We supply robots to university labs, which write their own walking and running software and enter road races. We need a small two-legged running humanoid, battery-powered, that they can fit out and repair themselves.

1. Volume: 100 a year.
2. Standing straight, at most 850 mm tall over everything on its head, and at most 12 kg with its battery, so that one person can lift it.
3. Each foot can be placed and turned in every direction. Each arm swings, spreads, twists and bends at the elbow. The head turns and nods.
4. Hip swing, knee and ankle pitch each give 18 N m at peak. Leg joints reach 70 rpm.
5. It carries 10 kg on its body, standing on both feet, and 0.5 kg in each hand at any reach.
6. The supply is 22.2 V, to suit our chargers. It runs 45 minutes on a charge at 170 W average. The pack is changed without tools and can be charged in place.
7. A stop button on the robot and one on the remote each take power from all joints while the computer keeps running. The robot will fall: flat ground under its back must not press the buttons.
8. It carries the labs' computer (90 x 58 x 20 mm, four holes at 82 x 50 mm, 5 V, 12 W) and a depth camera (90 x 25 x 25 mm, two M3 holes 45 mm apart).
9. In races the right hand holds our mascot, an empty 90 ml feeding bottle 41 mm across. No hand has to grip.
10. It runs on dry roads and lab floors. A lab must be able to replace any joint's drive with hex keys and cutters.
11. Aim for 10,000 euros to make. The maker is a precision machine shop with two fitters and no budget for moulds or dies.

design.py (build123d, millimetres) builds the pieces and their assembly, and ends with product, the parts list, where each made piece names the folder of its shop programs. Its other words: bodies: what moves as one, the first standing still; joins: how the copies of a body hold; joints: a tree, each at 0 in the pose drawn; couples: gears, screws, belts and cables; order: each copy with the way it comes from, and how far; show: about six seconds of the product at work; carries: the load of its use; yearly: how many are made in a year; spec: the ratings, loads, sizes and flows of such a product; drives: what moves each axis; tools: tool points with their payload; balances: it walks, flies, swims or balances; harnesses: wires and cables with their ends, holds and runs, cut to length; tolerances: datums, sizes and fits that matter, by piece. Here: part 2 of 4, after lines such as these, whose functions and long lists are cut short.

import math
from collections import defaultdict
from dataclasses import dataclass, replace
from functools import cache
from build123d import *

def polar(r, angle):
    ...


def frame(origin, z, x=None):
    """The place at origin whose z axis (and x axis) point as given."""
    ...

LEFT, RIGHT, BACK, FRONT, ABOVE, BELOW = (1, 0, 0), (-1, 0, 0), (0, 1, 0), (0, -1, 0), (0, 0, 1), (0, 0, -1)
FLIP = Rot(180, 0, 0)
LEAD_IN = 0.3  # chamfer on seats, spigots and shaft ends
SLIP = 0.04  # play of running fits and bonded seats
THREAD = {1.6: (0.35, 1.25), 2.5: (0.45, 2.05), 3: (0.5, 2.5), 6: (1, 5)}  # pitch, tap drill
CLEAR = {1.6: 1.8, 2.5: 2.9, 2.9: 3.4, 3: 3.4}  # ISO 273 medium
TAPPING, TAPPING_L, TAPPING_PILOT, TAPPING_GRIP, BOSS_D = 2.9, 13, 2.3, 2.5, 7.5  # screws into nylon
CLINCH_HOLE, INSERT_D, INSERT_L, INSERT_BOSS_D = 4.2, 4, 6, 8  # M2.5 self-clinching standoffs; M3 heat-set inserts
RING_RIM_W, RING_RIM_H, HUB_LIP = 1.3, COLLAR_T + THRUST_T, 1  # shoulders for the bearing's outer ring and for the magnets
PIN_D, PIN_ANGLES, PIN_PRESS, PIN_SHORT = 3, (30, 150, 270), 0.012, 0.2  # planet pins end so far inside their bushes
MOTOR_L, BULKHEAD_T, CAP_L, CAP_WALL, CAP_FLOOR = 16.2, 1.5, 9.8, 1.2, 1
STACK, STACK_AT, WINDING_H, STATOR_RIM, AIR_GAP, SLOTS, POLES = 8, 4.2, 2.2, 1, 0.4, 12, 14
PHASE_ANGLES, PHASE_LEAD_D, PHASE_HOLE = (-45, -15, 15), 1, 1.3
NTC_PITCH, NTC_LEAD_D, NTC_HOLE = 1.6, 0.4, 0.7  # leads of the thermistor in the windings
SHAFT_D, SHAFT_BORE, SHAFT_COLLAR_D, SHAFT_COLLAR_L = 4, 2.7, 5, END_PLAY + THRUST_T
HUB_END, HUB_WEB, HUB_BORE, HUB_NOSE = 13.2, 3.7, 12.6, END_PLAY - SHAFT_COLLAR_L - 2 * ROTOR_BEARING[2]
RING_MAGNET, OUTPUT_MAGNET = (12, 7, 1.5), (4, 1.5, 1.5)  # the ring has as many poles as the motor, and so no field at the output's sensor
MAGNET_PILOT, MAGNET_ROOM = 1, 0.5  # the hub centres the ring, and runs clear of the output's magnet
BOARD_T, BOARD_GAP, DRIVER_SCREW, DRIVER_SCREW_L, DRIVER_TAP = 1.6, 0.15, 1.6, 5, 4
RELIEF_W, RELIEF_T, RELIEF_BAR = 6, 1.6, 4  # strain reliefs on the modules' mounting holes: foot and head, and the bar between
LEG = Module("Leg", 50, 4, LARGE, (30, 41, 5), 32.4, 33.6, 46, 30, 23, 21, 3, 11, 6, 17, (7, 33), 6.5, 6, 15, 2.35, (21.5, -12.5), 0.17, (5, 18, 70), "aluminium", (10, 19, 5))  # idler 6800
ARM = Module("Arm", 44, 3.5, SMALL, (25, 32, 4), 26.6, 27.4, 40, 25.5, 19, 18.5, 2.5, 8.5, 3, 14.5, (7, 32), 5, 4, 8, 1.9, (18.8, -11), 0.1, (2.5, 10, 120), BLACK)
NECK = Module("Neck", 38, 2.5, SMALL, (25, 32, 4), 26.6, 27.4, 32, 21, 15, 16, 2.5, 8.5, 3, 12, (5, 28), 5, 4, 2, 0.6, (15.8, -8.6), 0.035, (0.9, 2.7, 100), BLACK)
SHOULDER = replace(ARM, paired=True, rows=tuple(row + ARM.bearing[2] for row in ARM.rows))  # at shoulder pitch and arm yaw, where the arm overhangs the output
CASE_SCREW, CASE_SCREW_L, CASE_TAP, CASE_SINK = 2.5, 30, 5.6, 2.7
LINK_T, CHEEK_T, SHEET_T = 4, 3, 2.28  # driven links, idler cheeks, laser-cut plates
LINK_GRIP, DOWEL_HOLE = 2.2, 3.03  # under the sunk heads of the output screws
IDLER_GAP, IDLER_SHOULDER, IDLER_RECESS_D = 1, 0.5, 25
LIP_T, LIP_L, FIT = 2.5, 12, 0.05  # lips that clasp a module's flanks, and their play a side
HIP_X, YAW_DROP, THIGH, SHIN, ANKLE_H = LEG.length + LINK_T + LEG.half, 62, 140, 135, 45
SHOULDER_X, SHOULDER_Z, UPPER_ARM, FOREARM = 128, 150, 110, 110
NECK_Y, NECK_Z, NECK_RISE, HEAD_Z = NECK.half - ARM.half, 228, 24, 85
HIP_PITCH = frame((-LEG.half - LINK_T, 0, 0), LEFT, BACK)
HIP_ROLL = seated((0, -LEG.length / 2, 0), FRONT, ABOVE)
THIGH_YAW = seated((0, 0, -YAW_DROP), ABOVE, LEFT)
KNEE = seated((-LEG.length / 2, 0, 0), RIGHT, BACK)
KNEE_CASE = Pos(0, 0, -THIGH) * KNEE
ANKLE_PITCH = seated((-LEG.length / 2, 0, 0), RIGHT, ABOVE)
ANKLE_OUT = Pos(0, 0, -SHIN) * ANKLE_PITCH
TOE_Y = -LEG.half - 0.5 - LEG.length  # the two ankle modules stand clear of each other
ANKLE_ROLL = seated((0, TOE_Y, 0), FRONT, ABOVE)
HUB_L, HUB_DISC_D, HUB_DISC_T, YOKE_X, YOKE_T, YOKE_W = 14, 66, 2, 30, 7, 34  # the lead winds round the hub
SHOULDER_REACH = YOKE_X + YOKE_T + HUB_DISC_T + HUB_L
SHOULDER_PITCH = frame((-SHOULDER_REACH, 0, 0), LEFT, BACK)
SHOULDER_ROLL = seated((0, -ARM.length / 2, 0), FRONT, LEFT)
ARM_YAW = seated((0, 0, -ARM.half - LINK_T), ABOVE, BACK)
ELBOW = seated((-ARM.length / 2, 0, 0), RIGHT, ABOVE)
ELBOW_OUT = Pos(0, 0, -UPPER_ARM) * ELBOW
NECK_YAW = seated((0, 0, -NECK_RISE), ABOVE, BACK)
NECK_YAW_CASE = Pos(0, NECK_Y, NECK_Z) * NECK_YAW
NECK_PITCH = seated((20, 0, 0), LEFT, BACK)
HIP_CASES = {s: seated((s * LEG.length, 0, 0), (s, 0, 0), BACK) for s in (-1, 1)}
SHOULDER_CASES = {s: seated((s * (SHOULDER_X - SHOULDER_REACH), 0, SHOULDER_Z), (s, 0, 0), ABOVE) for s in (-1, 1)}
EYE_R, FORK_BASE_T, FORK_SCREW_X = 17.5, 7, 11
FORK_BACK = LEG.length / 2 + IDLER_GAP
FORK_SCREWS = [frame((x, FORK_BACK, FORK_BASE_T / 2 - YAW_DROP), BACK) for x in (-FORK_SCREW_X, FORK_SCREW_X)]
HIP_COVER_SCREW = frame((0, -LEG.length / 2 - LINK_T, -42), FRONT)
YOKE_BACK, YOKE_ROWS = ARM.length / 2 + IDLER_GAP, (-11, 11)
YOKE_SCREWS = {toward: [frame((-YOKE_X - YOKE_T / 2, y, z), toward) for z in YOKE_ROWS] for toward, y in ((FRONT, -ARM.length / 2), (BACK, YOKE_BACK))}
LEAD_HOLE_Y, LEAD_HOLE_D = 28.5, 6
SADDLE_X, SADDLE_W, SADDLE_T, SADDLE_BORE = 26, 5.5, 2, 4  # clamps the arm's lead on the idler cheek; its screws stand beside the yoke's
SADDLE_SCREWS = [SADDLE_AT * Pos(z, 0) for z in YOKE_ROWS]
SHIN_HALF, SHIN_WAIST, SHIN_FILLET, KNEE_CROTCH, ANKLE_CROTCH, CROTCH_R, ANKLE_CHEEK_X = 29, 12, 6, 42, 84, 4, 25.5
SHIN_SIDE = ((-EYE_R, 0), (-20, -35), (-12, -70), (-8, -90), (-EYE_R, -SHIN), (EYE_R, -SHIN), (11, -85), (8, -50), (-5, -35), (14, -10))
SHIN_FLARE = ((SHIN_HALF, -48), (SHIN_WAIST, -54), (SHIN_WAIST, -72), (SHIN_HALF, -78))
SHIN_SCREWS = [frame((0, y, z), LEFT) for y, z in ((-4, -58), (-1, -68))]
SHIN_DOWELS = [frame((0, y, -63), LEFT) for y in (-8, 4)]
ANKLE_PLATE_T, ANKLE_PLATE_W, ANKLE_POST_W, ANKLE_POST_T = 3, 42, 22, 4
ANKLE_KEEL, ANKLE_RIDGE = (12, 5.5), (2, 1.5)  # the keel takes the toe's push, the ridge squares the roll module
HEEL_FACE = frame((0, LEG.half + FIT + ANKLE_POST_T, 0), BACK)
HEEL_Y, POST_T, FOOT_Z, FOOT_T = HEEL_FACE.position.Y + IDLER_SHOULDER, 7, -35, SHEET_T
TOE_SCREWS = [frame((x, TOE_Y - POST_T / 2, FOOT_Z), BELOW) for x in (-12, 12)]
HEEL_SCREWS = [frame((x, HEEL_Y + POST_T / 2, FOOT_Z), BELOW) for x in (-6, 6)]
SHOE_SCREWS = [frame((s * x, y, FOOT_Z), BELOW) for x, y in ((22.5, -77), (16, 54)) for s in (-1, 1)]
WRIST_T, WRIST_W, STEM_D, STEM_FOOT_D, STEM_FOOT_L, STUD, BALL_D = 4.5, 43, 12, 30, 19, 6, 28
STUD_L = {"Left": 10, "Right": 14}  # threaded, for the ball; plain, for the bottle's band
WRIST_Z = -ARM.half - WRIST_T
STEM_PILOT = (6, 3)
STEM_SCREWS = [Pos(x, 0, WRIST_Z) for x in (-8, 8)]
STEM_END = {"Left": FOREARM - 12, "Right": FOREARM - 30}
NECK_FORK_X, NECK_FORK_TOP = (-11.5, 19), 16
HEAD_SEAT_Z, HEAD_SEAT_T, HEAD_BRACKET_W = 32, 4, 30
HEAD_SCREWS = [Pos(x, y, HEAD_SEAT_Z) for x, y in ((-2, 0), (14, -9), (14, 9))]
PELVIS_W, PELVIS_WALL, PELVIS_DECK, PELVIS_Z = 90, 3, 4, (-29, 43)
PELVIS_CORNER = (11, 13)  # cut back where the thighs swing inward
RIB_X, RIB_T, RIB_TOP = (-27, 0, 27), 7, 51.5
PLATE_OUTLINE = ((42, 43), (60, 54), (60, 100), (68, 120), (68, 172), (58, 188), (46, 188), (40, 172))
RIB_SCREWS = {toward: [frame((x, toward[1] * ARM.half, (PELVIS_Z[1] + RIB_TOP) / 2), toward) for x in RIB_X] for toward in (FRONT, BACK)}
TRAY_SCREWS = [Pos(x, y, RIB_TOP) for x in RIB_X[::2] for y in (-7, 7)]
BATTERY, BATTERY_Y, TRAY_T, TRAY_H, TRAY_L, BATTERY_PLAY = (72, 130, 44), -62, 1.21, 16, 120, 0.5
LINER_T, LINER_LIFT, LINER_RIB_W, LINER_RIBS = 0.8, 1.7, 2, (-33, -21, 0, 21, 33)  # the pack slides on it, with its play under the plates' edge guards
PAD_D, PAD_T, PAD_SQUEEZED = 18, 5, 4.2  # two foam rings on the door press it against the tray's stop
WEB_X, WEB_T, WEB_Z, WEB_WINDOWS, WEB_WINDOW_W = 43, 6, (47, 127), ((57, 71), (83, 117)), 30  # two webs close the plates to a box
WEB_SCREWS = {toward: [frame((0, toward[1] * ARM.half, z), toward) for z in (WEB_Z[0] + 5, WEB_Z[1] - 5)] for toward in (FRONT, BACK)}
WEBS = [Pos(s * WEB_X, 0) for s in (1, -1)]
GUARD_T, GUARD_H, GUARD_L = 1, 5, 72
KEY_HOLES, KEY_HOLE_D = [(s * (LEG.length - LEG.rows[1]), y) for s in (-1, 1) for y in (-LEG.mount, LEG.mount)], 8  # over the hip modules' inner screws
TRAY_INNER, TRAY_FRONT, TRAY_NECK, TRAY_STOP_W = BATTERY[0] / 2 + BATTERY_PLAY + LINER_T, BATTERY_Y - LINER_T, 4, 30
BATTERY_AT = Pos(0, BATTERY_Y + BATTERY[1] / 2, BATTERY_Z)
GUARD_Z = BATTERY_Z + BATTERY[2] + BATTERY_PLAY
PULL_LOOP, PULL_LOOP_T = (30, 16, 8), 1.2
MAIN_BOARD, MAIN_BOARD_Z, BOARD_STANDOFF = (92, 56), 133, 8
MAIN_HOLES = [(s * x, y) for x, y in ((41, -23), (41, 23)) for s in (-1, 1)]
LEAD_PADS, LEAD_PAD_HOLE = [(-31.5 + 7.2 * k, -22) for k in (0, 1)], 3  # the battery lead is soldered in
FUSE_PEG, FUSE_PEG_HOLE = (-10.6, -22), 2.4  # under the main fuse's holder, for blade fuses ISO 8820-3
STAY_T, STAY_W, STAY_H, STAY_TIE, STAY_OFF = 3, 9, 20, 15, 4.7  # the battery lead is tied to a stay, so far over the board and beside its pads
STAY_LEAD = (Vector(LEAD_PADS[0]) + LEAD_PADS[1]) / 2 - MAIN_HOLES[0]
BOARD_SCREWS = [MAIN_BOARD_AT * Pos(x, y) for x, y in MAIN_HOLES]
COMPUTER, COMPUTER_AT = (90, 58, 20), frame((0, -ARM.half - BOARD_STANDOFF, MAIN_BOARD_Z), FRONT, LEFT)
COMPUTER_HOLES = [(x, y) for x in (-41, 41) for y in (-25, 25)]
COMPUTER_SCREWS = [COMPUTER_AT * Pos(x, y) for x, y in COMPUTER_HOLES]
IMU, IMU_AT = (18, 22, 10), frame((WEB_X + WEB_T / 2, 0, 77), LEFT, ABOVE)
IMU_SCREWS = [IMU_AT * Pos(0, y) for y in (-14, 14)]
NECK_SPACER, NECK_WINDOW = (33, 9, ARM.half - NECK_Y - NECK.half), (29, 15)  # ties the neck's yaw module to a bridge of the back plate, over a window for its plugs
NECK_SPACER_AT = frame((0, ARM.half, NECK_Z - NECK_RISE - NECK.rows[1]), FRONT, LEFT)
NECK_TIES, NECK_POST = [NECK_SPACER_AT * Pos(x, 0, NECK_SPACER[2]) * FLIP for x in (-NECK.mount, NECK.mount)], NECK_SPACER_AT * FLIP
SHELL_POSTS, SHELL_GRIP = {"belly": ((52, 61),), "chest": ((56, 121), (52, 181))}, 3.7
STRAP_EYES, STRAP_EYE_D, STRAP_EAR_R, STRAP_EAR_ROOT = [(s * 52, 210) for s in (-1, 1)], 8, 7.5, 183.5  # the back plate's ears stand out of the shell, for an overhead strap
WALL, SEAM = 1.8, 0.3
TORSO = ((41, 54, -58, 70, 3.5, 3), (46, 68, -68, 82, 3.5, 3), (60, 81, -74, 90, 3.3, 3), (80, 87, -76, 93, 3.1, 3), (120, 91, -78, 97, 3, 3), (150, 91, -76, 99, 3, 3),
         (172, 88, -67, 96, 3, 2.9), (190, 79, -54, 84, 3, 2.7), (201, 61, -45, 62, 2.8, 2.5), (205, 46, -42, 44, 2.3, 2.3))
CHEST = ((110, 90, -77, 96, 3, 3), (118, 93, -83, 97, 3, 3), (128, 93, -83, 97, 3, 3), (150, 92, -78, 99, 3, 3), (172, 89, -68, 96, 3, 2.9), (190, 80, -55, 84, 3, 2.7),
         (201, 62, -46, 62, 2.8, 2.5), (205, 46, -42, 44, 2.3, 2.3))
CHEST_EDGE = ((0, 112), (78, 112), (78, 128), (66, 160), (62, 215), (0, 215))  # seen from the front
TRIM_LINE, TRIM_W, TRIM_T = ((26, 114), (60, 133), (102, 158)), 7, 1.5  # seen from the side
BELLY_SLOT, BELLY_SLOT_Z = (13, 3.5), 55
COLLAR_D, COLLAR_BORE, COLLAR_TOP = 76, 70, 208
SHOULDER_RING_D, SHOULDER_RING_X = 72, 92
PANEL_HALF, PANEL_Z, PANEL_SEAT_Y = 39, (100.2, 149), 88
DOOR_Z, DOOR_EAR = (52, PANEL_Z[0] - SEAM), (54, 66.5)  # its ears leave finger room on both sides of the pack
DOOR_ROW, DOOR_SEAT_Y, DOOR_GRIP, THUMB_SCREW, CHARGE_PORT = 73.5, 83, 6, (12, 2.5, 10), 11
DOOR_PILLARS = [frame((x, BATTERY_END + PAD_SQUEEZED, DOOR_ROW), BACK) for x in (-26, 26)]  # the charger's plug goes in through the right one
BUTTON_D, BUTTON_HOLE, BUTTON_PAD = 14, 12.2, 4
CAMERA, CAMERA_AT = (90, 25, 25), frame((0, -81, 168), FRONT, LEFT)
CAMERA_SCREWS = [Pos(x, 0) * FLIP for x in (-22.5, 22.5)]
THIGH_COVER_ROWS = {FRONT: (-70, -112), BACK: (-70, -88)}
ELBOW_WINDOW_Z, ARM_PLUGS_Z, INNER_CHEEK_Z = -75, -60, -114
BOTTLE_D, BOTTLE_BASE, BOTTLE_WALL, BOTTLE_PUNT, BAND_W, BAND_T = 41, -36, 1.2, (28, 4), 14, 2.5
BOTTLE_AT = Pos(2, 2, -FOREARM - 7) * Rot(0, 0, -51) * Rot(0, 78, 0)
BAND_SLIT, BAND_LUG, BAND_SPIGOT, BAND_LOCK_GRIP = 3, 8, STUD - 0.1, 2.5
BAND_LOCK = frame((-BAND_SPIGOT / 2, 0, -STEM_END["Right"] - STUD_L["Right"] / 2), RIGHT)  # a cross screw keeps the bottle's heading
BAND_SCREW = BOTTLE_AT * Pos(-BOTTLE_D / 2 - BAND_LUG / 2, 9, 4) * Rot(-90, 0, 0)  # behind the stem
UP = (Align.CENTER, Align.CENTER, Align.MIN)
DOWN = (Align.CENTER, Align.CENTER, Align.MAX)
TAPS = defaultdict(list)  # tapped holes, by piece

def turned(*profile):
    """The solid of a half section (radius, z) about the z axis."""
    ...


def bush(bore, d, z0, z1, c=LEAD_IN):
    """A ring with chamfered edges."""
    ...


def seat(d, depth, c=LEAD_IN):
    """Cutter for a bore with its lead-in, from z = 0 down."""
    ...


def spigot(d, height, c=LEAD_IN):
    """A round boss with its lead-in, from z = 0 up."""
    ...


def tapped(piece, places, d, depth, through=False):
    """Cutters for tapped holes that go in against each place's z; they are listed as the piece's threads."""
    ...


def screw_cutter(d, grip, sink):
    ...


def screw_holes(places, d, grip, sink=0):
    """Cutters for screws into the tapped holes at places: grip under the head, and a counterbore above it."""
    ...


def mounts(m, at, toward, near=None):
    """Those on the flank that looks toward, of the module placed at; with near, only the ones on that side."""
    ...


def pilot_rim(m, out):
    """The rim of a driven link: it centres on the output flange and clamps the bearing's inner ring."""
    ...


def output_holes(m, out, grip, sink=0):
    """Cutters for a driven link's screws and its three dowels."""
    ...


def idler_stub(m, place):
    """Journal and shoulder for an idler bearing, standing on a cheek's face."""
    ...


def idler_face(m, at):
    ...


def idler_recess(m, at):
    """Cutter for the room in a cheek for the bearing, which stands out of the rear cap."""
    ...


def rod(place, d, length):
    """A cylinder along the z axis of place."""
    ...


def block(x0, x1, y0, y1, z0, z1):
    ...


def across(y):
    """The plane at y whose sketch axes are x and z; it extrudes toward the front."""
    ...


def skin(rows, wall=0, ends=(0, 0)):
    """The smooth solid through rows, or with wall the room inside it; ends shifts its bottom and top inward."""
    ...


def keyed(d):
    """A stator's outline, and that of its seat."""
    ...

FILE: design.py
def make_rotor_hub(m):
    """A cup over the bearing tower; z = 0 is the bulkhead's face."""
    r, bore, c = (m.magnet_bore - SLIP) / 2, (SHAFT_D - 0.02) / 2, LEAD_IN
    web, stop = HUB_WEB - HUB_END, -STACK_AT - STACK
    room, pilot, tail = OUTPUT_MAGNET[0] / 2 + MAGNET_ROOM, (RING_MAGNET[1] - SLIP) / 2, -HUB_END - MAGNET_PILOT
    return turned((bore, MAGNET_ROOM - HUB_END), (room, MAGNET_ROOM - HUB_END), (room, tail), (pilot, tail), (pilot, -HUB_END),
                  (r + HUB_LIP, -HUB_END), (r + HUB_LIP, stop), (r, stop), (r, -STACK_AT - c), (r - c, -STACK_AT), (HUB_BORE / 2, -STACK_AT),
                  (HUB_BORE / 2, web), (2.8, web), (2.8, HUB_NOSE), (bore, HUB_NOSE))


# ---------------------------------------------------------------- joint module: bought parts
def make_stator(m):
    with BuildPart() as stack:
        with BuildSketch():
            add(keyed(m.stator_d))
            Circle(m.gap_d / 2, mode=Mode.SUBTRACT)
            with PolarLocations(m.gap_d / 2, SLOTS):
                Rectangle(2.4, 1.2, mode=Mode.SUBTRACT)  # slot mouths
        extrude(amount=-STACK)
    return stack.part


def make_windings(m):
    """The ends of twelve coils, and the leads of the three phases and the thermistor, which are soldered into the driver board."""
    with BuildPart() as windings:
        with BuildSketch(Plane.XY, Plane.XY.offset(-STACK - WINDING_H)):
            Circle(m.stator_d / 2 - STATOR_RIM - 0.6)
            Circle(m.gap_d / 2 + 1.3, mode=Mode.SUBTRACT)
        extrude(amount=WINDING_H)
        with Locations((0, 0, WINDING_H), (0, 0, -STACK - WINDING_H)), PolarLocations(m.coil_r, SLOTS):
            Box(10, 0.8, 1.5 * WINDING_H, mode=Mode.SUBTRACT)
        for d, points in ((PHASE_LEAD_D, [polar(m.coil_r, a) for a in PHASE_ANGLES]), (NTC_LEAD_D, m.ntc_leads)):
            with Locations([(-x, y, -STACK - WINDING_H) for x, y in points]):
                Cylinder(d / 2, MOTOR_L - STACK_AT - STACK - WINDING_H + BOARD_T + 0.5, align=DOWN)
    return windings.part


def make_magnet_ring(m):
    with BuildPart() as ring:
        with BuildSketch():
            Circle(m.gap_d / 2 - AIR_GAP)
            Circle(m.magnet_bore / 2, mode=Mode.SUBTRACT)
            with PolarLocations(m.gap_d / 2 - AIR_GAP, POLES):
                Rectangle(3, 0.5, mode=Mode.SUBTRACT)  # between the magnets
        extrude(amount=-STACK)
    return ring.part


def make_inner_ring(size):
    bore, d, width = size
    return bush(bore, bore + (d - bore) / 3, 0, width, 0.3 if size == LEG.bearing else 0.2 if size == ARM.bearing else 0.1)


def make_outer_ring(size):
    """With its seals, which stand back from the faces."""
    bore, d, width = size
    lip, land = (bore + (d - bore) / 3) / 2 + 0.03, (d - (d - bore) / 3) / 2
    return turned((lip, 0.2), (land, 0.2), (land, 0), (d / 2, 0), (d / 2, width), (land, width), (land, width - 0.2), (lip, width - 0.2))


def make_washer(d, bore, height):
    return turned((bore / 2, 0), (d / 2, 0), (d / 2, height), (bore / 2, height))


def make_pin(d, length):
    return turned((0, 0), (d / 2 - 0.2, 0), (d / 2, 0.2), (d / 2, length - 0.2), (d / 2 - 0.2, length), (0, length))


HEADS = {("ISO4762", 1.6): (3, 1.6, 1.5), ("ISO4762", 2.5): (4.5, 2.5, 2), ("ISO4762", 3): (5.5, 3, 2.5), ("TAPPING", 2.9): (5.5, 2.4, 2.4),
         ("ISO7380", 2.5): (4.7, 1.4, 1.5), ("ISO7380", 3): (5.7, 1.65, 2)}  # across, high, key


def make_screw(standard, d, length):
    across, high, key = HEADS[standard, d]
    with BuildPart() as screw:
        with BuildSketch(Plane.XZ):
            with BuildLine():
                point = [(0.3, -length), (d / 2, 0.8 * d - length)] if standard == "TAPPING" else [(d / 2 - 0.3, -length), (d / 2, 0.3 - length)]
                Polyline((0.75 * key, high), (0, high), (0, -length), *point, (d / 2, 0), (across / 2, 0), (across / 2, 0.25))
                if standard == "ISO7380":
                    RadiusArc((0.75 * key, high), (across / 2, 0.25), across / 2)
                else:
                    Polyline((0.75 * key, high), (across / 2 - 0.2, high), (across / 2, high - 0.2), (across / 2, 0.25))
            make_face()
        revolve(axis=Axis.Z)
        with BuildSketch(Plane.XY.offset(high)):
            RegularPolygon(key / 2, 6, major_radius=False)
        extrude(amount=-0.55 * high, mode=Mode.SUBTRACT)
    return screw.part


# ---------------------------------------------------------------- leg links
def make_hip_bracket():
    """On the hip pitch output; its lips clasp the roll module."""
    outer, face = LEG.half + FIT + LIP_T, -LEG.half - LINK_T
    with BuildPart() as bracket:
        with BuildSketch(Plane.YZ.offset(face)):
            with Locations((-2, 0)):
                RectangleRounded(2 * EYE_R + 4, 2 * outer, 1)
        extrude(amount=LINK_T + LIP_L)
        add(block(-LEG.half, 0, -30, 30, -LEG.half - FIT, LEG.half + FIT), mode=Mode.SUBTRACT)
        add(pilot_rim(LEG, HIP_PITCH))
        add(output_holes(LEG, HIP_PITCH, LINK_GRIP, LINK_T - LINK_GRIP), mode=Mode.SUBTRACT)
        add(screw_holes(mounts(LEG, HIP_ROLL, ABOVE, RIGHT) + mounts(LEG, HIP_ROLL, BELOW, RIGHT), 3, LIP_T + FIT), mode=Mode.SUBTRACT)
    return bracket.part


def eye_and_arm(radius, length, turn=0):
    """A cheek's outline: round about the axis, and square at length below it."""
    with BuildSketch() as outline:
        Circle(radius)
        Rectangle(2 * radius, length, rotation=turn, align=(Align.CENTER, Align.MAX))
    return outline.sketch


def make_hip_fork():
    """From the roll output down and under the hip, to the thigh's yaw output."""
    with BuildPart() as fork:
        with BuildSketch(across(-LEG.length / 2)):
            add(eye_and_arm(EYE_R, YAW_DROP))
        extrude(amount=LINK_T)
        add(block(-EYE_R, EYE_R, -LEG.length / 2, FORK_BACK, -YAW_DROP, FORK_BASE_T - YAW_DROP))
        add([pilot_rim(LEG, HIP_ROLL), pilot_rim(LEG, THIGH_YAW)])
        add(output_holes(LEG, HIP_ROLL, LINK_GRIP, LINK_T - LINK_GRIP) + output_holes(LEG, THIGH_YAW, FORK_BASE_T), mode=Mode.SUBTRACT)
        add(tapped("Hip fork", FORK_SCREWS, 3, 6.5) + tapped("Hip fork", [HIP_COVER_SCREW], 2.5, LINK_T, through=True), mode=Mode.SUBTRACT)
    return fork.part


def make_hip_cheek():
    with BuildPart() as cheek:
        with BuildSketch(across(FORK_BACK)):
            add(eye_and_arm(EYE_R, YAW_DROP))
        extrude(amount=-CHEEK_T)
        add(idler_recess(LEG, HIP_ROLL), mode=Mode.SUBTRACT)
        add(idler_stub(LEG, idler_face(LEG, HIP_ROLL)))
        add(screw_holes(FORK_SCREWS, 3, CHEEK_T) + tapped("Hip cheek", [Rot(0, 0, 180) * HIP_COVER_SCREW], 2.5, CHEEK_T, through=True), mode=Mode.SUBTRACT)
    return cheek.part


def make_thigh_plate():
    """One before and one behind the yaw and knee modules; drawn flat, x and y being the thigh's x and z."""
    holes = mounts(LEG, THIGH_YAW, FRONT) + mounts(LEG, KNEE_CASE, FRONT)
    half, sockets = LEG.half - LEG.corner + 0.5, KNEE.position.X - LEG.board_z
    top, bottom = -YAW_DROP - 2, -THIGH - half
    with BuildPart() as plate:
        with BuildSketch() as outline:
            Polygon((-half, top), (-half, bottom), (sockets, bottom), (sockets, -119), (10, -115), (10, -106), (half, -97), (half, top), align=None)
            fillet(outline.vertices(), 3)
            with Locations([(h.position.X, h.position.Z) for h in holes]):
                Circle(CLEAR[3] / 2, mode=Mode.SUBTRACT)
            with Locations([(0, z) for z in sorted({*THIGH_COVER_ROWS[FRONT], *THIGH_COVER_ROWS[BACK]})]):
                Circle(CLINCH_HOLE / 2, mode=Mode.SUBTRACT)
        extrude(amount=SHEET_T)
    return plate.part


def shin_half(hand, face):
    """Half a shin, on the side hand: a knee cheek, the slim waist and an ankle cheek, with its hubs' faces at face."""
    with BuildPart() as half:
        with BuildSketch(Plane.YZ) as side:
            Polygon(*SHIN_SIDE, align=None)
            with Locations((0, 0), (0, -SHIN)):
                Circle(EYE_R + 0.5)
            fillet([v for v in side.vertices() if 1 - SHIN < v.Y < -1], 9)
        extrude(amount=hand * SHIN_HALF)
        with BuildSketch(Plane.XZ) as waist:
            Polygon(*[(hand * x, z) for x, z in SHIN_FLARE[::hand]], align=None)
            fillet([v for v in waist.vertices() if abs(v.X) < SHIN_HALF - 1], SHIN_FILLET)
        extrude(amount=30, both=True, mode=Mode.SUBTRACT)
        with BuildSketch(Plane.XZ):
            RectangleRounded(2 * face, 2 * KNEE_CROTCH, CROTCH_R)
            with Locations((0, -SHIN)):
                RectangleRounded(2 * ANKLE_CHEEK_X, 2 * (SHIN - ANKLE_CROTCH), CROTCH_R)
        extrude(amount=30, both=True, mode=Mode.SUBTRACT)
        add(rod(frame((hand * face, 0, -SHIN), (hand, 0, 0)), 2 * EYE_R - 1, ANKLE_CHEEK_X - face))
    return half.part


def make_driven_shin():
    with BuildPart() as shin:
        add(shin_half(-1, LEG.length / 2))
        for out in (KNEE, ANKLE_OUT):
            add(pilot_rim(LEG, out))
            add(output_holes(LEG, out, 3.5, 2), mode=Mode.SUBTRACT)
        add(tapped("Driven shin", SHIN_SCREWS, 3, 8), mode=Mode.SUBTRACT)
        add([rod(p * FLIP, PIN_D - 0.02, SHIN_WAIST) for p in SHIN_DOWELS], mode=Mode.SUBTRACT)
    return shin.part


def make_idler_shin():
    with BuildPart() as shin:
        add(shin_half(1, LEG.length / 2 + IDLER_GAP))
        add([idler_recess(LEG, out) for out in (KNEE, ANKLE_OUT)], mode=Mode.SUBTRACT)
        add([idler_stub(LEG, idler_face(LEG, out)) for out in (KNEE, ANKLE_OUT)])
        add(screw_holes(SHIN_SCREWS, 3, 6, SHIN_HALF) + [rod(p, DOWEL_HOLE, SHIN_WAIST) for p in SHIN_DOWELS], mode=Mode.SUBTRACT)
    return shin.part


def make_ankle_bracket():
    """Holds the pitch and roll modules with their axes crossing; its post carries the foot's idler."""
    low, back = -LEG.half - ANKLE_PLATE_T, HEEL_FACE.position.Y
    with BuildPart() as bracket:
        with BuildSketch(Plane.XY.offset(low)):
            with Locations((0, back)):
                RectangleRounded(ANKLE_PLATE_W, back - TOE_Y - 2, 4, align=(Align.CENTER, Align.MAX))
        extrude(amount=ANKLE_PLATE_T)
        with BuildSketch(Plane.XY.offset(low)):
            with Locations((0, back)):
                RectangleRounded(ANKLE_KEEL[0], back - TOE_Y - 2, 4, align=(Align.CENTER, Align.MAX))
        extrude(amount=-ANKLE_KEEL[1])
        with Locations((0, TOE_Y + LEG.length + FIT, -LEG.half)):
            Box(ANKLE_PLATE_W, *ANKLE_RIDGE, align=(Align.CENTER, Align.MIN, Align.MIN))
        with BuildSketch(across(back)):
            add(eye_and_arm(ANKLE_POST_W / 2, -low))
        extrude(amount=ANKLE_POST_T)
        add(idler_stub(LEG, HEEL_FACE))
        add(screw_holes(mounts(LEG, ANKLE_PITCH, BELOW) + mounts(LEG, ANKLE_ROLL, BELOW), 3, ANKLE_PLATE_T), mode=Mode.SUBTRACT)
    return bracket.part


def make_toe_post():
    with BuildPart() as post:
        with BuildSketch(across(TOE_Y)):
            add(eye_and_arm(EYE_R, -FOOT_Z))
            with Locations((0, -25)):
                RectangleRounded(15, 11, 4, mode=Mode.SUBTRACT)
        extrude(amount=POST_T)
        add(pilot_rim(LEG, ANKLE_ROLL))
        add(output_holes(LEG, ANKLE_ROLL, 4, POST_T - 4) + tapped("Toe post", TOE_SCREWS, 3, 7), mode=Mode.SUBTRACT)
    return post.part


def make_heel_post():
    bore = frame((0, HEEL_Y, 0), FRONT)
    with BuildPart() as post:
        with BuildSketch(across(HEEL_Y)):
            add(eye_and_arm(LEG.idler[1] / 2 + 2.5, -FOOT_Z))
        extrude(amount=-POST_T)
        add([bore * seat(LEG.idler_seat, LEG.idler[2]), rod(bore * FLIP, LEG.idler[1] - 2, POST_T), *tapped("Heel post", HEEL_SCREWS, 3, 7)], mode=Mode.SUBTRACT)
    return post.part


def make_foot_plate():
    with BuildPart() as plate:
        with BuildSketch() as outline:
            Polygon((-27, -81.5), (27, -81.5), (27, 10), (20, 60), (-20, 60), (-27, 10), align=None)
            fillet(outline.vertices(), 4.5)
            with Locations((0, -46), (0, -1)):
                RectangleRounded(28, 36, 8, mode=Mode.SUBTRACT)
            with Locations([(h.position.X, h.position.Y) for h in TOE_SCREWS + HEEL_SCREWS + SHOE_SCREWS]):
                Circle(CLEAR[3] / 2, mode=Mode.SUBTRACT)
        extrude(amount=FOOT_T)
    return plate.part


# ---------------------------------------------------------------- arm links
def make_shoulder_hub():
    """Along z from the pitch output: a drum for the lead, the disc that shuts the torso, and the fork's yoke."""
    disc, yoke, top = HUB_L, HUB_L + HUB_DISC_T, SHOULDER_REACH - YOKE_X
    with BuildPart() as hub:
        add(turned((0, 0), (ARM.rim_d / 2, 0), (ARM.rim_d / 2, disc), (HUB_DISC_D / 2, disc), (HUB_DISC_D / 2, yoke), (0, yoke)))
        add([pilot_rim(ARM, Pos()), block(-ARM.length / 2, YOKE_BACK, -YOKE_W / 2, YOKE_W / 2, yoke, top)])
        with BuildSketch(Plane.XY.offset(disc)):
            with Locations((HUB_DISC_D / 2, 0)):
                SlotCenterToCenter(HUB_DISC_D - 2 * LEAD_HOLE_Y, LEAD_HOLE_D)  # notch for the lead
        extrude(amount=HUB_DISC_T, mode=Mode.SUBTRACT)
        add(output_holes(ARM, Pos(), top - CASE_SINK, CASE_SINK) + [rod(Pos(), 9, top)], mode=Mode.SUBTRACT)
        add(tapped("Shoulder hub", [SHOULDER_PITCH.inverse() * p for p in YOKE_SCREWS[FRONT] + YOKE_SCREWS[BACK]], 3, 7.5), mode=Mode.SUBTRACT)
    return hub.part


def make_driven_shoulder_cheek():
    with BuildPart() as cheek:
        with BuildSketch(across(-ARM.length / 2)):
            add(eye_and_arm(YOKE_W / 2, YOKE_X + YOKE_T, -90))
        extrude(amount=LINK_T)
        add(pilot_rim(ARM, SHOULDER_ROLL))
        add(output_holes(ARM, SHOULDER_ROLL, LINK_GRIP, LINK_T - LINK_GRIP) + screw_holes(YOKE_SCREWS[FRONT], 3, LINK_T), mode=Mode.SUBTRACT)
    return cheek.part


def make_idler_shoulder_cheek():
    with BuildPart() as cheek:
        with BuildSketch(across(YOKE_BACK)):
            add(eye_and_arm(YOKE_W / 2, YOKE_X + YOKE_T, -90))
        extrude(amount=-CHEEK_T)
        add(idler_stub(ARM, idler_face(ARM, SHOULDER_ROLL)))
        add(screw_holes(YOKE_SCREWS[BACK], 3, CHEEK_T) + tapped("Idler shoulder cheek", SADDLE_SCREWS, 2.5, CHEEK_T, through=True), mode=Mode.SUBTRACT)
    return cheek.part


def make_lead_saddle():
    with BuildPart() as saddle:
        with BuildSketch():
            SlotCenterToCenter(2 * YOKE_ROWS[1], SADDLE_W)
            with Locations([(x, 0) for x in YOKE_ROWS]):
                Circle(CLEAR[2.5] / 2, mode=Mode.SUBTRACT)
        extrude(amount=SADDLE_T)
        for wall, mode in ((RELIEF_T, Mode.ADD), (0, Mode.SUBTRACT)):
            with BuildSketch(Plane.XZ):
                with Locations((0, SADDLE_BORE / 2)):
                    Circle(SADDLE_BORE / 2 + wall)
                Rectangle(SADDLE_BORE + 2 * wall, SADDLE_BORE)
            extrude(amount=SADDLE_W / 2, both=True, mode=mode)
        split(bisect_by=Plane.XY)
    return saddle.part


def make_arm_bracket():
    """Under the shoulder roll module, on the arm's yaw output."""
    with BuildPart() as bracket:
        with BuildSketch(Plane.XY.offset(-ARM.half - LINK_T)):
            with Locations((0, -2.5)):
                RectangleRounded(ARM.side + 2 * (FIT + LIP_T), 33, 1)
        extrude(amount=LINK_T + LIP_L - 1)
        add(block(-ARM.half - FIT, ARM.half + FIT, -30, 30, -ARM.half, 0), mode=Mode.SUBTRACT)
        add(pilot_rim(ARM, ARM_YAW))
        add(output_holes(ARM, ARM_YAW, LINK_GRIP, LINK_T - LINK_GRIP), mode=Mode.SUBTRACT)
        add(screw_holes(mounts(ARM, SHOULDER_ROLL, LEFT, BELOW) + mounts(ARM, SHOULDER_ROLL, RIGHT, BELOW), 2.5, LIP_T + FIT), mode=Mode.SUBTRACT)
    return bracket.part


def elbow_cheek_outline():
    top = ARM_YAW.position.Z - SHOULDER.nose - 3
    with BuildSketch() as outline:
        Polygon((-18.5, top), (-18.5, top - 34), (-14, -UPPER_ARM), (14, -UPPER_ARM), (18.5, top - 34), (18.5, top), align=None)
        fillet(outline.vertices().group_by(Axis.Y)[-1], 4)
        with Locations((0, -UPPER_ARM)):
            Circle(14)
        with Locations((0, top - 21)):
            SlotOverall(30, 16, rotation=90, mode=Mode.SUBTRACT)
    return outline.sketch


def make_driven_elbow_cheek():
    with BuildPart() as cheek:
        with BuildSketch(Plane.YZ.offset(-ARM.half)):
            add(elbow_cheek_outline())
        extrude(amount=-LINK_T)
        add(pilot_rim(ARM, ELBOW_OUT))
        add(output_holes(ARM, ELBOW_OUT, LINK_GRIP, LINK_T - LINK_GRIP) + screw_holes(mounts(SHOULDER, ARM_YAW, RIGHT), 2.5, LINK_T), mode=Mode.SUBTRACT)
    return cheek.part


def make_idler_elbow_cheek():
    with BuildPart() as cheek:
        with BuildSketch(Plane.YZ.offset(ARM.half)):
            add(elbow_cheek_outline())
        extrude(amount=LINK_T)
        add(block(0, ARM.length / 2 + IDLER_GAP, -30, 30, -UPPER_ARM - 30, ELBOW_WINDOW_Z), mode=Mode.SUBTRACT)
        add(idler_stub(ARM, idler_face(ARM, ELBOW_OUT)))
        add(screw_holes(mounts(SHOULDER, ARM_YAW, LEFT), 2.5, LINK_T), mode=Mode.SUBTRACT)
    return cheek.part


def make_forearm_plate():
    with BuildPart() as plate:
        with BuildSketch(Plane.XY.offset(WRIST_Z)):
            RectangleRounded(WRIST_W, WRIST_W - 1, 3)
            Circle(STEM_PILOT[0] / 2, mode=Mode.SUBTRACT)
        extrude(amount=WRIST_T)
        add(screw_holes(STEM_SCREWS, 3, 2.5, 2) + screw_holes(mounts(ARM, ELBOW, BELOW), 2.5, 4, WRIST_T - 4), mode=Mode.SUBTRACT)
    return plate.part


def stem_profile(side):
    """From the stud's tip to the bell under the elbow; the threaded stud has a relief."""
    end, foot, r = -STEM_END[side], WRIST_Z - STEM_FOOT_L, STEM_D / 2
    stud = STUD / 2 if side == "Left" else BAND_SPIGOT / 2
    root = [(stud, end - 2), (2.3, end - 2), (2.3, end)] if side == "Left" else [(stud, end)]
    return [(stud - 0.7, end - STUD_L[side]), (stud, end - STUD_L[side] + 0.7), *root, (r - 1, end),
            (r, foot - 5), (r + 2, foot - 2), (12, foot + 2), (STEM_FOOT_D / 2, WRIST_Z - 8), (STEM_FOOT_D / 2, WRIST_Z)]

def make_stem(side):
    """A forearm; the right one is shorter by the bottle's holder."""
    name, end = f"{side} stem", -STEM_END[side]
    with BuildPart() as stem:
        add(turned((0, end - STUD_L[side]), *stem_profile(side), (0, WRIST_Z)))
        add(Pos(0, 0, WRIST_Z) * spigot(STEM_PILOT[0] - SLIP, STEM_PILOT[1]))
        add(tapped(name, STEM_SCREWS, 3, 7), mode=Mode.SUBTRACT)
        if side == "Left":
            TAPS[name].append({"male": True, "d": STUD, "pitch": THREAD[STUD][0], "from": (0, 0, end - STUD_L[side]), "to": (0, 0, end - 2)})
        else:
            add(tapped(name, [BAND_LOCK], 3, BAND_SPIGOT, through=True), mode=Mode.SUBTRACT)
    return stem.part


def make_ball():
    with BuildPart() as ball:
        Sphere(BALL_D / 2)
        split(bisect_by=Plane.XY.offset(FOREARM - STEM_END["Left"]), keep=Keep.BOTTOM)
        add(rod(Pos(), STUD, BALL_D), mode=Mode.SUBTRACT)
    return ball.part


def make_bottle():
    """Its base is dished."""
    r, z, t, rim, dish = BOTTLE_D / 2, BOTTLE_BASE, BOTTLE_WALL, BOTTLE_PUNT[0] / 2, BOTTLE_PUNT[1]
    with BuildPart() as bottle:
        with BuildSketch(Plane.XZ) as half:
            Polygon((0, z + dish), (rim - dish, z + dish), (rim, z), (r, z), (r, z + 64), (r - 3, z + 68), (r - 0.5, z + 72), (r - 1.5, z + 86), (12, z + 90),
                    (5, z + 100), (5, z + 112), (0, z + 112), align=None)
            fillet([v for v in half.vertices() if v.X > 1], 2.5)
            Polygon((0, z + dish + t), (rim - dish + t / 2, z + dish + t), (rim + t / 2, z + t), (r - t, z + t), (r - t, z + 62), (0, z + 86), align=None, mode=Mode.SUBTRACT)
        revolve(axis=Axis.Z)
    return bottle.part


def make_bottle_band():
    """A slit collar that a screw draws round the bottle, with a socket for the right stem's spigot."""
    top = -STEM_END["Right"]
    with BuildPart() as band:
        add(turned((0, top), (0, top - 24), (8, top - 24), (5.5, top)))
        add(rod(BOTTLE_AT * Pos(0, 0, -BAND_W / 2 + 4), BOTTLE_D + 2 * BAND_T, BAND_W))
        add(BAND_SCREW * block(-BAND_LUG / 2, 1.5 * BAND_LUG, -BAND_LUG / 2, BAND_LUG / 2, -10, BAND_SLIT + TAPPING_GRIP))
        add(rod(BOTTLE_AT * Pos(0, 0, BOTTLE_BASE), BOTTLE_D, 80), mode=Mode.SUBTRACT)
        add(BAND_SCREW * block(-BAND_LUG, 2 * BAND_LUG, -BAND_W, BAND_W, 0, BAND_SLIT), mode=Mode.SUBTRACT)
        add([pilot_hole(BAND_SCREW, 9), *screw_holes([BAND_SCREW], TAPPING, BAND_SLIT + TAPPING_GRIP)], mode=Mode.SUBTRACT)
        add(rod(Pos(0, 0, top) * FLIP, STUD, 20), mode=Mode.SUBTRACT)
        add(BAND_LOCK * Pos(0, 0, BAND_LOCK_GRIP) * screw_cutter(3, 15, 3), mode=Mode.SUBTRACT)
    return band.part


# ---------------------------------------------------------------- neck
def make_neck_fork():
    outer, (x0, x1) = NECK.half + FIT + LIP_T, NECK_FORK_X
    with BuildPart() as fork:
        with BuildSketch(Plane.XY.offset(-NECK_RISE)):
            with Locations((x1, 0)):
                Rectangle(x1 + 21, 2 * outer, align=(Align.MAX, Align.CENTER))
        extrude(amount=NECK_RISE - NECK.half)
        add(block(x0, x1, -outer, outer, -NECK.half, NECK_FORK_TOP))
        add(block(x0, x1, -NECK.half - FIT, NECK.half + FIT, -NECK.half, NECK_FORK_TOP), mode=Mode.SUBTRACT)
        add(pilot_rim(NECK, NECK_YAW))
        add(output_holes(NECK, NECK_YAW, 3, 2) + screw_holes(mounts(NECK, NECK_PITCH, FRONT) + mounts(NECK, NECK_PITCH, BACK), 2.5, LIP_T + FIT), mode=Mode.SUBTRACT)
    return fork.part


def make_head_bracket():
    face = NECK_PITCH.position.X
    with BuildPart() as bracket:
        with BuildSketch(Plane.YZ.offset(face)):
            add(eye_and_arm(HEAD_BRACKET_W / 2, HEAD_SEAT_Z, 180))
        extrude(amount=LINK_T)
        add(block(-7, face, -HEAD_BRACKET_W / 2, HEAD_BRACKET_W / 2, HEAD_SEAT_Z - HEAD_SEAT_T, HEAD_SEAT_Z))
        add(pilot_rim(NECK, NECK_PITCH))
        add(output_holes(NECK, NECK_PITCH, LINK_GRIP, LINK_T - LINK_GRIP) + tapped("Head bracket", HEAD_SCREWS, 3, HEAD_SEAT_T, through=True), mode=Mode.SUBTRACT)
    return bracket.part


# ---------------------------------------------------------------- torso frame
def make_pelvis_block():
    """A saddle over both hip pitch modules; its three ribs carry the torso plates and the battery tray."""
    half, inner, (low, high) = PELVIS_W / 2, LEG.half + FIT, PELVIS_Z
    with BuildPart() as pelvis:
        with BuildSketch(Plane.XY.offset(low)):
            RectangleRounded(PELVIS_W, 2 * (inner + PELVIS_WALL), 2)
        extrude(amount=high - low)
        add(block(-half, half, -inner, inner, low, LEG.half), mode=Mode.SUBTRACT)
        with BuildSketch(Plane.XY.offset(LEG.half + PELVIS_DECK)):
            with GridLocations(RIB_X[2], 0, 4, 1):
                RectangleRounded(RIB_X[2] - RIB_T, 2 * inner, 3.5)  # pockets between the ribs
        extrude(amount=high, mode=Mode.SUBTRACT)
        add([block(x - RIB_T / 2, x + RIB_T / 2, -ARM.half, ARM.half, high, RIB_TOP) for x in RIB_X])
        with BuildSketch(Plane.XZ):
            Polygon((half - PELVIS_CORNER[0], low), (half, low), (half, low + PELVIS_CORNER[1]), align=None)
            mirror(about=Plane.YZ)
        extrude(amount=inner + PELVIS_WALL, both=True, mode=Mode.SUBTRACT)
        with BuildSketch(across(inner)):
            RectangleRounded(19, 38, 4)  # window for the four plugs
        extrude(amount=-PELVIS_WALL, mode=Mode.SUBTRACT)
        for at in HIP_CASES.values():
            add(screw_holes(mounts(LEG, at, ABOVE), 3, PELVIS_DECK) + screw_holes(mounts(LEG, at, BACK), 3, PELVIS_WALL + FIT), mode=Mode.SUBTRACT)
        add(tapped("Pelvis block", RIB_SCREWS[FRONT] + RIB_SCREWS[BACK] + TRAY_SCREWS, 3, 7), mode=Mode.SUBTRACT)
    return pelvis.part


def make_torso_web():
    """The left one carries the inertial sensor on its middle bar."""
    with BuildPart() as web:
        with BuildSketch(Plane.YZ):
            with Locations((0, WEB_Z[0])):
                Rectangle(ARM.side, WEB_Z[1] - WEB_Z[0], align=(Align.CENTER, Align.MIN))
            for low, high in WEB_WINDOWS:
                with Locations((0, low)):
                    RectangleRounded(WEB_WINDOW_W, high - low, 6, align=(Align.CENTER, Align.MIN), mode=Mode.SUBTRACT)
        extrude(amount=WEB_T / 2, both=True)
        add(tapped("Torso web", WEB_SCREWS[FRONT] + WEB_SCREWS[BACK], 3, 7), mode=Mode.SUBTRACT)
        add(tapped("Torso web", [WEBS[0].inverse() * p for p in IMU_SCREWS], 2.5, WEB_T, through=True), mode=Mode.SUBTRACT)
    return web.part


def plate_screws(toward):
    return RIB_SCREWS[toward] + [at * p for at in WEBS for p in WEB_SCREWS[toward]]


def torso_plate(top, through, clinched):
    """Drawn flat, x and y being the torso's x and z. top: the outline between the shoulders; clinched: places of standoffs."""
    def flat(places):
        return [(p.position.X, p.position.Z) for p in places]

    half = (*PLATE_OUTLINE, *top)
    with BuildPart() as plate:
        with BuildSketch() as outline:
            Polygon(*half, *[(-x, z) for x, z in half[::-1]], align=None)
            fillet(outline.vertices(), 3)
            with Locations((0, RIB_TOP - 0.2)):
                RectangleRounded(BATTERY[0] + 6, GUARD_Z + GUARD_T - RIB_TOP + 0.2, 1.2, align=(Align.CENTER, Align.MIN), mode=Mode.SUBTRACT)
            with Locations((0, 126)):
                RectangleRounded(60, 38, 8, mode=Mode.SUBTRACT)
            with Locations(flat(plate_screws(FRONT))):
                Circle(CLEAR[3] / 2, mode=Mode.SUBTRACT)
            with Locations(flat([hole for at in SHOULDER_CASES.values() for hole in mounts(SHOULDER, at, FRONT)])):
                Circle(CLEAR[2.5] / 2, mode=Mode.SUBTRACT)
            for d, points in (*through, (CLINCH_HOLE, flat(clinched))):
                with Locations(points):
                    Circle(d / 2, mode=Mode.SUBTRACT)
        extrude(amount=SHEET_T)
    return plate.part


def shell_posts(*names):
    return [(s * x, z) for name in names or SHELL_POSTS for x, z in SHELL_POSTS[name] for s in (-1, 1)]


def make_front_plate():
    neck = [(h.position.X, h.position.Z) for h in mounts(NECK, NECK_YAW_CASE, FRONT)]
    return torso_plate(((16.5, 178), (16.5, 203)), [(INSERT_BOSS_D + 0.5, shell_posts()), (CLEAR[2.5], neck)], COMPUTER_SCREWS)


def make_back_plate():
    (length, height, _), row = NECK_SPACER, NECK_SPACER_AT.position.Z
    with BuildPart() as plate:
        add(torso_plate(((22, row - 1), (length / 2, row + height / 2)), [(CLEAR[3], shell_posts()), (CLEAR[2.5], [(p.position.X, row) for p in (*NECK_TIES, NECK_POST)])], BOARD_SCREWS))
        with BuildSketch():
            for x, z in STRAP_EYES:
                with Locations((x, z)):
                    Circle(STRAP_EAR_R)
                    Rectangle(2 * STRAP_EAR_R, z - STRAP_EAR_ROOT, align=(Align.CENTER, Align.MAX))
                    Circle(STRAP_EYE_D / 2, mode=Mode.SUBTRACT)
        extrude(amount=SHEET_T)
        with BuildSketch():
            with Locations((0, row - height / 2)):
                RectangleRounded(*NECK_WINDOW, 3, align=(Align.CENTER, Align.MAX))
        extrude(amount=SHEET_T, mode=Mode.SUBTRACT)
    return plate.part


def make_neck_spacer():
    """Its middle hole takes the post of the neck's lead."""
    with BuildPart() as spacer:
        add(rounded_box(NECK_SPACER, 2))
        with GridLocations(2 * NECK.mount, 0, 2, 1):
            Hole(CLEAR[2.5] / 2)
        add(tapped("Neck spacer", [FLIP], 2.5, NECK_SPACER[2], through=True), mode=Mode.SUBTRACT)
    return spacer.part


def make_battery_tray():
    """A channel with a stop at its front end; z = 0 is its underside."""
    t, inner, front = TRAY_T, TRAY_INNER, TRAY_FRONT
    with BuildPart() as tray:
        with BuildSketch(across(front + TRAY_NECK)) as channel:
            Polygon((-inner - t, 0), (inner + t, 0), (inner + t, TRAY_H), (inner, TRAY_H), (inner, t), (-inner, t), (-inner, TRAY_H), (-inner - t, TRAY_H), align=None)
            fillet(channel.vertices().group_by(Axis.Y)[1], t)
            fillet(channel.vertices().group_by(Axis.Y)[0], 2 * t)
        extrude(amount=-TRAY_L)
        with BuildSketch(Plane.YZ) as stop:
            Polygon((front - t, 0), (front + TRAY_NECK, 0), (front + TRAY_NECK, t), (front, t), (front, TRAY_H), (front - t, TRAY_H), align=None)
            fillet(stop.vertices().sort_by_distance((front, t, 0))[0], t)
            fillet(stop.vertices().sort_by_distance((front - t, 0, 0))[0], 2 * t)
        extrude(amount=TRAY_STOP_W / 2, both=True)
        with Locations([(p.position.X, p.position.Y) for p in TRAY_SCREWS]):
            Hole(CLEAR[3] / 2)
        with Locations(KEY_HOLES):
            Hole(KEY_HOLE_D / 2)
    return tray.part


def make_battery_liner():
    """Keeps the tray's metal off the pack; its ribs lift it over the screw heads. z = 0 is the tray's floor."""
    end, top, floor = TRAY_FRONT + TRAY_NECK + TRAY_L, TRAY_H - TRAY_T + LINER_T, LINER_LIFT + LINER_T
    with BuildPart() as liner:
        add(block(-TRAY_INNER, TRAY_INNER, TRAY_FRONT, end, LINER_LIFT, top))
        add(block(LINER_T - TRAY_INNER, TRAY_INNER - LINER_T, BATTERY_Y, end, floor, top), mode=Mode.SUBTRACT)
        mouth = liner.edges().group_by(Axis.Y)[-1]
        chamfer([e for e in mouth if abs(e.center().X) < TRAY_INNER - 0.7 * LINER_T and e.center().Z > floor - 0.1], LEAD_IN)
        add([block(x - LINER_RIB_W / 2, x + LINER_RIB_W / 2, TRAY_FRONT + TRAY_NECK, end, 0, LINER_LIFT) for x in LINER_RIBS])
        with Locations(KEY_HOLES):
            Hole(KEY_HOLE_D / 2)
    return liner.part


def make_battery_pad():
    return make_washer(PAD_D, CHARGE_PORT, PAD_T)


def make_power_board():
    with BuildPart() as board:
        with BuildSketch():
            RectangleRounded(*MAIN_BOARD, 3)
            with Locations(MAIN_HOLES):
                Circle(2.7 / 2, mode=Mode.SUBTRACT)
            with Locations(LEAD_PADS):
                Circle(LEAD_PAD_HOLE / 2, mode=Mode.SUBTRACT)
            with Locations(FUSE_PEG):
                Circle(FUSE_PEG_HOLE / 2, mode=Mode.SUBTRACT)
        extrude(amount=BOARD_T)
    return board.part


def make_battery_lead_stay():
    """Under a corner screw of the power board; its lip lies along the board's edge, so that it can't turn."""
    x, face, edge = STAY_LEAD.X, STAY_LEAD.Y - STAY_OFF, -MAIN_BOARD[1] / 2 - MAIN_HOLES[0][1] - FIT
    with BuildPart() as stay:
        with BuildSketch(across(face)):
            Polygon((-RELIEF_W / 2, 0), (x + STAY_W / 2, 0), (x + STAY_W / 2, STAY_H), (x - STAY_W / 2, STAY_H), (x - STAY_W / 2, STAY_TIE - 3), (-RELIEF_W / 2, STAY_T), align=None)
            with Locations((x, STAY_H)):
                Rectangle(STAY_W + 2, RELIEF_T, align=(Align.CENTER, Align.MAX))  # keeps the tie on
        extrude(amount=STAY_T)
        with BuildSketch():
            add(eye_and_arm(RELIEF_W / 2, STAY_T - face))
            Circle(CLEAR[2.5] / 2, mode=Mode.SUBTRACT)
        extrude(amount=STAY_T)
        add(block(-RELIEF_W / 2, x + STAY_W / 2, edge - RELIEF_T, edge, -BOARD_T, STAY_T))
    return stay.part


# ---------------------------------------------------------------- bought units in the torso
def rounded_box(size, corner, edge=0):
    with BuildPart() as box:
        with BuildSketch():
            RectangleRounded(*size[:2], corner)
        extrude(amount=size[2])
        if edge:
            fillet(box.edges().group_by(Axis.Z)[-1], edge)
    return box.part


def make_battery():
    """Its rear end has a pull loop and a charge socket, 5.5 x 2.1 barrel."""
    socket = BATTERY_AT.inverse() * DOOR_PILLARS[0] * Pos(0, 0, -PAD_SQUEEZED)
    with BuildPart() as battery:
        add(rounded_box(BATTERY, 4, 3))
        with BuildSketch(Plane.XY.offset(4)):
            with Locations((0, BATTERY[1] / 2)):
                RectangleRounded(PULL_LOOP[0], 2 * PULL_LOOP[1], 8)
                RectangleRounded(PULL_LOOP[0] - 2 * PULL_LOOP_T, 2 * (PULL_LOOP[1] - PULL_LOOP_T), 8 - PULL_LOOP_T, mode=Mode.SUBTRACT)
        extrude(amount=PULL_LOOP[2])
        add(rod(socket, 9, 2))
        add(socket * Pos(0, 0, -7) * make_washer(5.7, 2, 9), mode=Mode.SUBTRACT)
    return battery.part


def make_edge_guard():
    with BuildPart() as guard:
        with BuildSketch(Plane.YZ):
            RectangleRounded(SHEET_T + 2 * GUARD_T, GUARD_H, 0.8 * GUARD_T, align=(Align.CENTER, Align.MIN))
            with Locations((0, GUARD_T)):
                Rectangle(SHEET_T, GUARD_H, align=(Align.CENTER, Align.MIN), mode=Mode.SUBTRACT)
        extrude(amount=GUARD_L / 2, both=True)
    return guard.part


def make_computer():
    """Board, sockets on two edges, and a finned sink with its fan."""
    width, height, depth = COMPUTER
    with BuildPart() as computer:
        add(rounded_box((width, height, BOARD_T), 3))
        with Locations(COMPUTER_HOLES):
            Hole(2.7 / 2)
        add([block(-34, 34, -26, 14, BOARD_T, depth), *(block(x - 7.5, x + 7.5, 16, height / 2, BOARD_T, 9) for x in (-24, 24)), block(-width / 2, -37, -4.5, 4.5, BOARD_T, 5)])
        with Locations((0, -6, depth)):
            Cylinder(17, 9, align=DOWN, mode=Mode.SUBTRACT)
            with GridLocations(5, 0, 13, 1):
                Box(2.6, 40, 12, align=DOWN, mode=Mode.SUBTRACT)
            Cylinder(15.5, 13, align=DOWN)
    return computer.part


def make_inertial_sensor():
    with BuildPart() as sensor:
        add([rounded_box(IMU, 2, 1), rounded_box((IMU[0], 34, 3), 3)])
        add(screw_holes([IMU_AT.inverse() * p for p in IMU_SCREWS], 2.5, 3), mode=Mode.SUBTRACT)
    return sensor.part


def make_depth_camera():
    with BuildPart() as camera:
        add(rounded_box(CAMERA, 11, 2))
        with Locations([(x, 0, CAMERA[2]) for x in (-32, -17, 6, 32)]):
            Cylinder(4.5, 0.6, align=DOWN, mode=Mode.SUBTRACT)  # lens windows
        add(tapped("Depth camera", CAMERA_SCREWS, 3, 5), mode=Mode.SUBTRACT)
    return camera.part


def make_push_button():
    """Bezel on z = 0; below it the threaded body and a JST PH socket."""
    with BuildPart() as button:
        add(turned((0, -16), (6, -16), (6, 0), (BUTTON_D / 2, 0), (BUTTON_D / 2 - 1, 1.5), (4.6, 1.5), (4.6, 0.8), (4.2, 0.8), (4.2, 2), (0, 2)))
        with Locations((0, 0, -16)):
            Box(7, 5.5, 4, align=DOWN)
    return button.part


def make_thumb_screw():
    """DIN 653."""
    d, high, length = THUMB_SCREW
    with BuildPart() as screw:
        add([spigot(d, high), FLIP * spigot(3, length)])
        with PolarLocations(d / 2, 24):
            Box(0.5, 0.5, high, rotation=(0, 0, 45), align=UP, mode=Mode.SUBTRACT)  # knurl
    return screw.part


def make_insert():
    return turned((1.5, -INSERT_L), (INSERT_D / 2, -INSERT_L), (INSERT_D / 2, 0), (1.5, 0))


def make_button_nut():
    with BuildPart() as nut:
        with BuildSketch():
            RegularPolygon(7, 6, major_radius=False)
            Circle(6, mode=Mode.SUBTRACT)
        extrude(amount=-2)
    return nut.part


# ---------------------------------------------------------------- torso shells, printed in nylon
def pilot_hole(place, depth=TAPPING_L):
    """Cutter for a tapping screw that goes in against the z of place."""
    return rod(place * FLIP, TAPPING_PILOT, depth)


def insert_hole(place):
    """Cutter for a heat-set insert, with room under it for the melt and the screw's tip."""
    return rod(place * FLIP, INSERT_D, INSERT_L + 1.5)


def chest_zone(grow=0):
    """What the chest cover takes of the torso's front half."""
    with BuildPart() as zone:
        with BuildSketch(across(grow)) as outline:
            Polygon(*CHEST_EDGE[1:-1], *[(-x, z) for x, z in CHEST_EDGE[-2:0:-1]], align=None)
            fillet(outline.vertices(), 5)
            if grow:
                offset(amount=grow)
        extrude(amount=120)
    return zone.part


def panel_zone(grow=0):
    with BuildPart() as zone:
        with BuildSketch(across(60)) as outline:
            with Locations((0, sum(PANEL_Z) / 2)):
                Rectangle(2 * (PANEL_HALF + grow), PANEL_Z[1] - PANEL_Z[0] + 2 * grow)
            fillet(outline.vertices().group_by(Axis.Y)[-1], 3)
        extrude(amount=-60)
    return zone.part


def door_zone(grow=0):
    with BuildPart() as zone:
        with BuildSketch(across(60)) as outline:
            with Locations((0, DOOR_Z[1] + grow)):
                for half, low in ((PANEL_HALF, DOOR_Z[0]), DOOR_EAR):
                    Rectangle(2 * (half + grow), DOOR_Z[1] - low + 2 * grow, align=(Align.CENTER, Align.MAX))
            fillet(outline.vertices(), 3)
        extrude(amount=-60)
    return zone.part


def lugs(places, out=0):
    """Blocks for the inserts behind panel and door; with out, they run on to the wall."""
    return [block(x - 8, x + 8, y - 9, y + out, z - 4, z + 4) for x, y, z in (p.position + (math.copysign(4, p.position.X), 0, 0) for p in places)]


def collar():
    return rod(Pos(0, NECK_Y, COLLAR_TOP - 4), COLLAR_D, 4)


def neck_opening():
    return rod(Pos(0, NECK_Y, COLLAR_TOP - 12), COLLAR_BORE, 20)


@cache
def torso_shell():
    """The whole hollow torso, with its rings round neck and shoulders and the opening for the pelvis."""
    shoulders = [frame((s * 60, 0, SHOULDER_Z), (s, 0, 0), (0, 1, 1)) for s in (-1, 1)]
    depth = LEG.half + PELVIS_WALL + 0.5
    with BuildPart() as shell:
        add(skin(TORSO))
        add([collar(), *(rod(p, SHOULDER_RING_D, SHOULDER_RING_X - 60) for p in shoulders)])
        add(skin(TORSO, WALL, (WALL, WALL)), mode=Mode.SUBTRACT)
        add([neck_opening(), *(rod(p, HUB_DISC_D + 1.5, 50) for p in shoulders)], mode=Mode.SUBTRACT)
        add(block(-PELVIS_W / 2 - 0.5, PELVIS_W / 2 + 0.5, -depth, depth, 30, 50), mode=Mode.SUBTRACT)
    return shell.part


def within(rows, solids):
    """Bosses and ribs, trimmed to end inside the wall of a skin."""
    return [solid & skin(rows, WALL / 2, (WALL / 2, WALL / 2)) for solid in solids]


def front_posts(name):
    """The inserts in their ends bear on the back plate, and take the screws from behind."""
    return [frame((x, ARM.half, z), BACK) for x, z in shell_posts(name)]


def make_belly_shell():
    with BuildPart() as shell:
        add(torso_shell())
        add(block(-120, 120, -SEAM / 2, 120, 0, 250), mode=Mode.SUBTRACT)
        add(chest_zone(SEAM), mode=Mode.SUBTRACT)
        add(within(TORSO, [rod(p * FLIP, INSERT_BOSS_D, 110) for p in front_posts("belly")]))
        add([insert_hole(p) for p in front_posts("belly")], mode=Mode.SUBTRACT)
        with BuildSketch(Plane.XY.offset(35)):
            with Locations((0, -43)), GridLocations(7, 0, 9, 1):
                SlotOverall(18, 3.5, rotation=90)  # air inlet
        extrude(amount=12, mode=Mode.SUBTRACT)
        with BuildSketch(across(BATTERY_Y)):
            with Locations((0, BELLY_SLOT_Z)):
                SlotOverall(*BELLY_SLOT)
        extrude(amount=20, mode=Mode.SUBTRACT)
    return shell.part


def make_chest_cover():
    with BuildPart() as cover:
        add([skin(CHEST), collar()])
        add(CAMERA_AT * FLIP * rounded_box((76, 21, 25), 8))  # pad for the camera
        add(skin(CHEST, WALL, (-1, WALL)), mode=Mode.SUBTRACT)
        add(CAMERA_AT * FLIP * Pos(0, 0, 2.5) * rounded_box((72, 17, 25), 6), mode=Mode.SUBTRACT)
        add(chest_zone(-SEAM / 2), mode=Mode.INTERSECT)
        add(within(CHEST, [rod(p * FLIP, INSERT_BOSS_D, 110) for p in front_posts("chest")]))
        add([neck_opening(), *map(insert_hole, front_posts("chest")), *screw_holes([CAMERA_AT * p for p in CAMERA_SCREWS], 3, 3)], mode=Mode.SUBTRACT)
        add(CAMERA_AT * FLIP * rounded_box((10, 15, 3), 3), mode=Mode.SUBTRACT)  # for the camera's USB-C plug
    return cover.part


def back_ridge():
    """Carries the chest cover's lower edge on round the back."""
    with BuildPart() as ridge:
        with BuildSketch(Plane.YZ):
            Polygon(*TRIM_LINE, *[(y, z + TRIM_W) for y, z in TRIM_LINE[::-1]], align=None)
        extrude(amount=110, both=True)
        add(skin(TORSO, -TRIM_T), mode=Mode.INTERSECT)
        add(skin(TORSO, WALL / 2, (WALL / 2, WALL / 2)), mode=Mode.SUBTRACT)
    return ridge.part
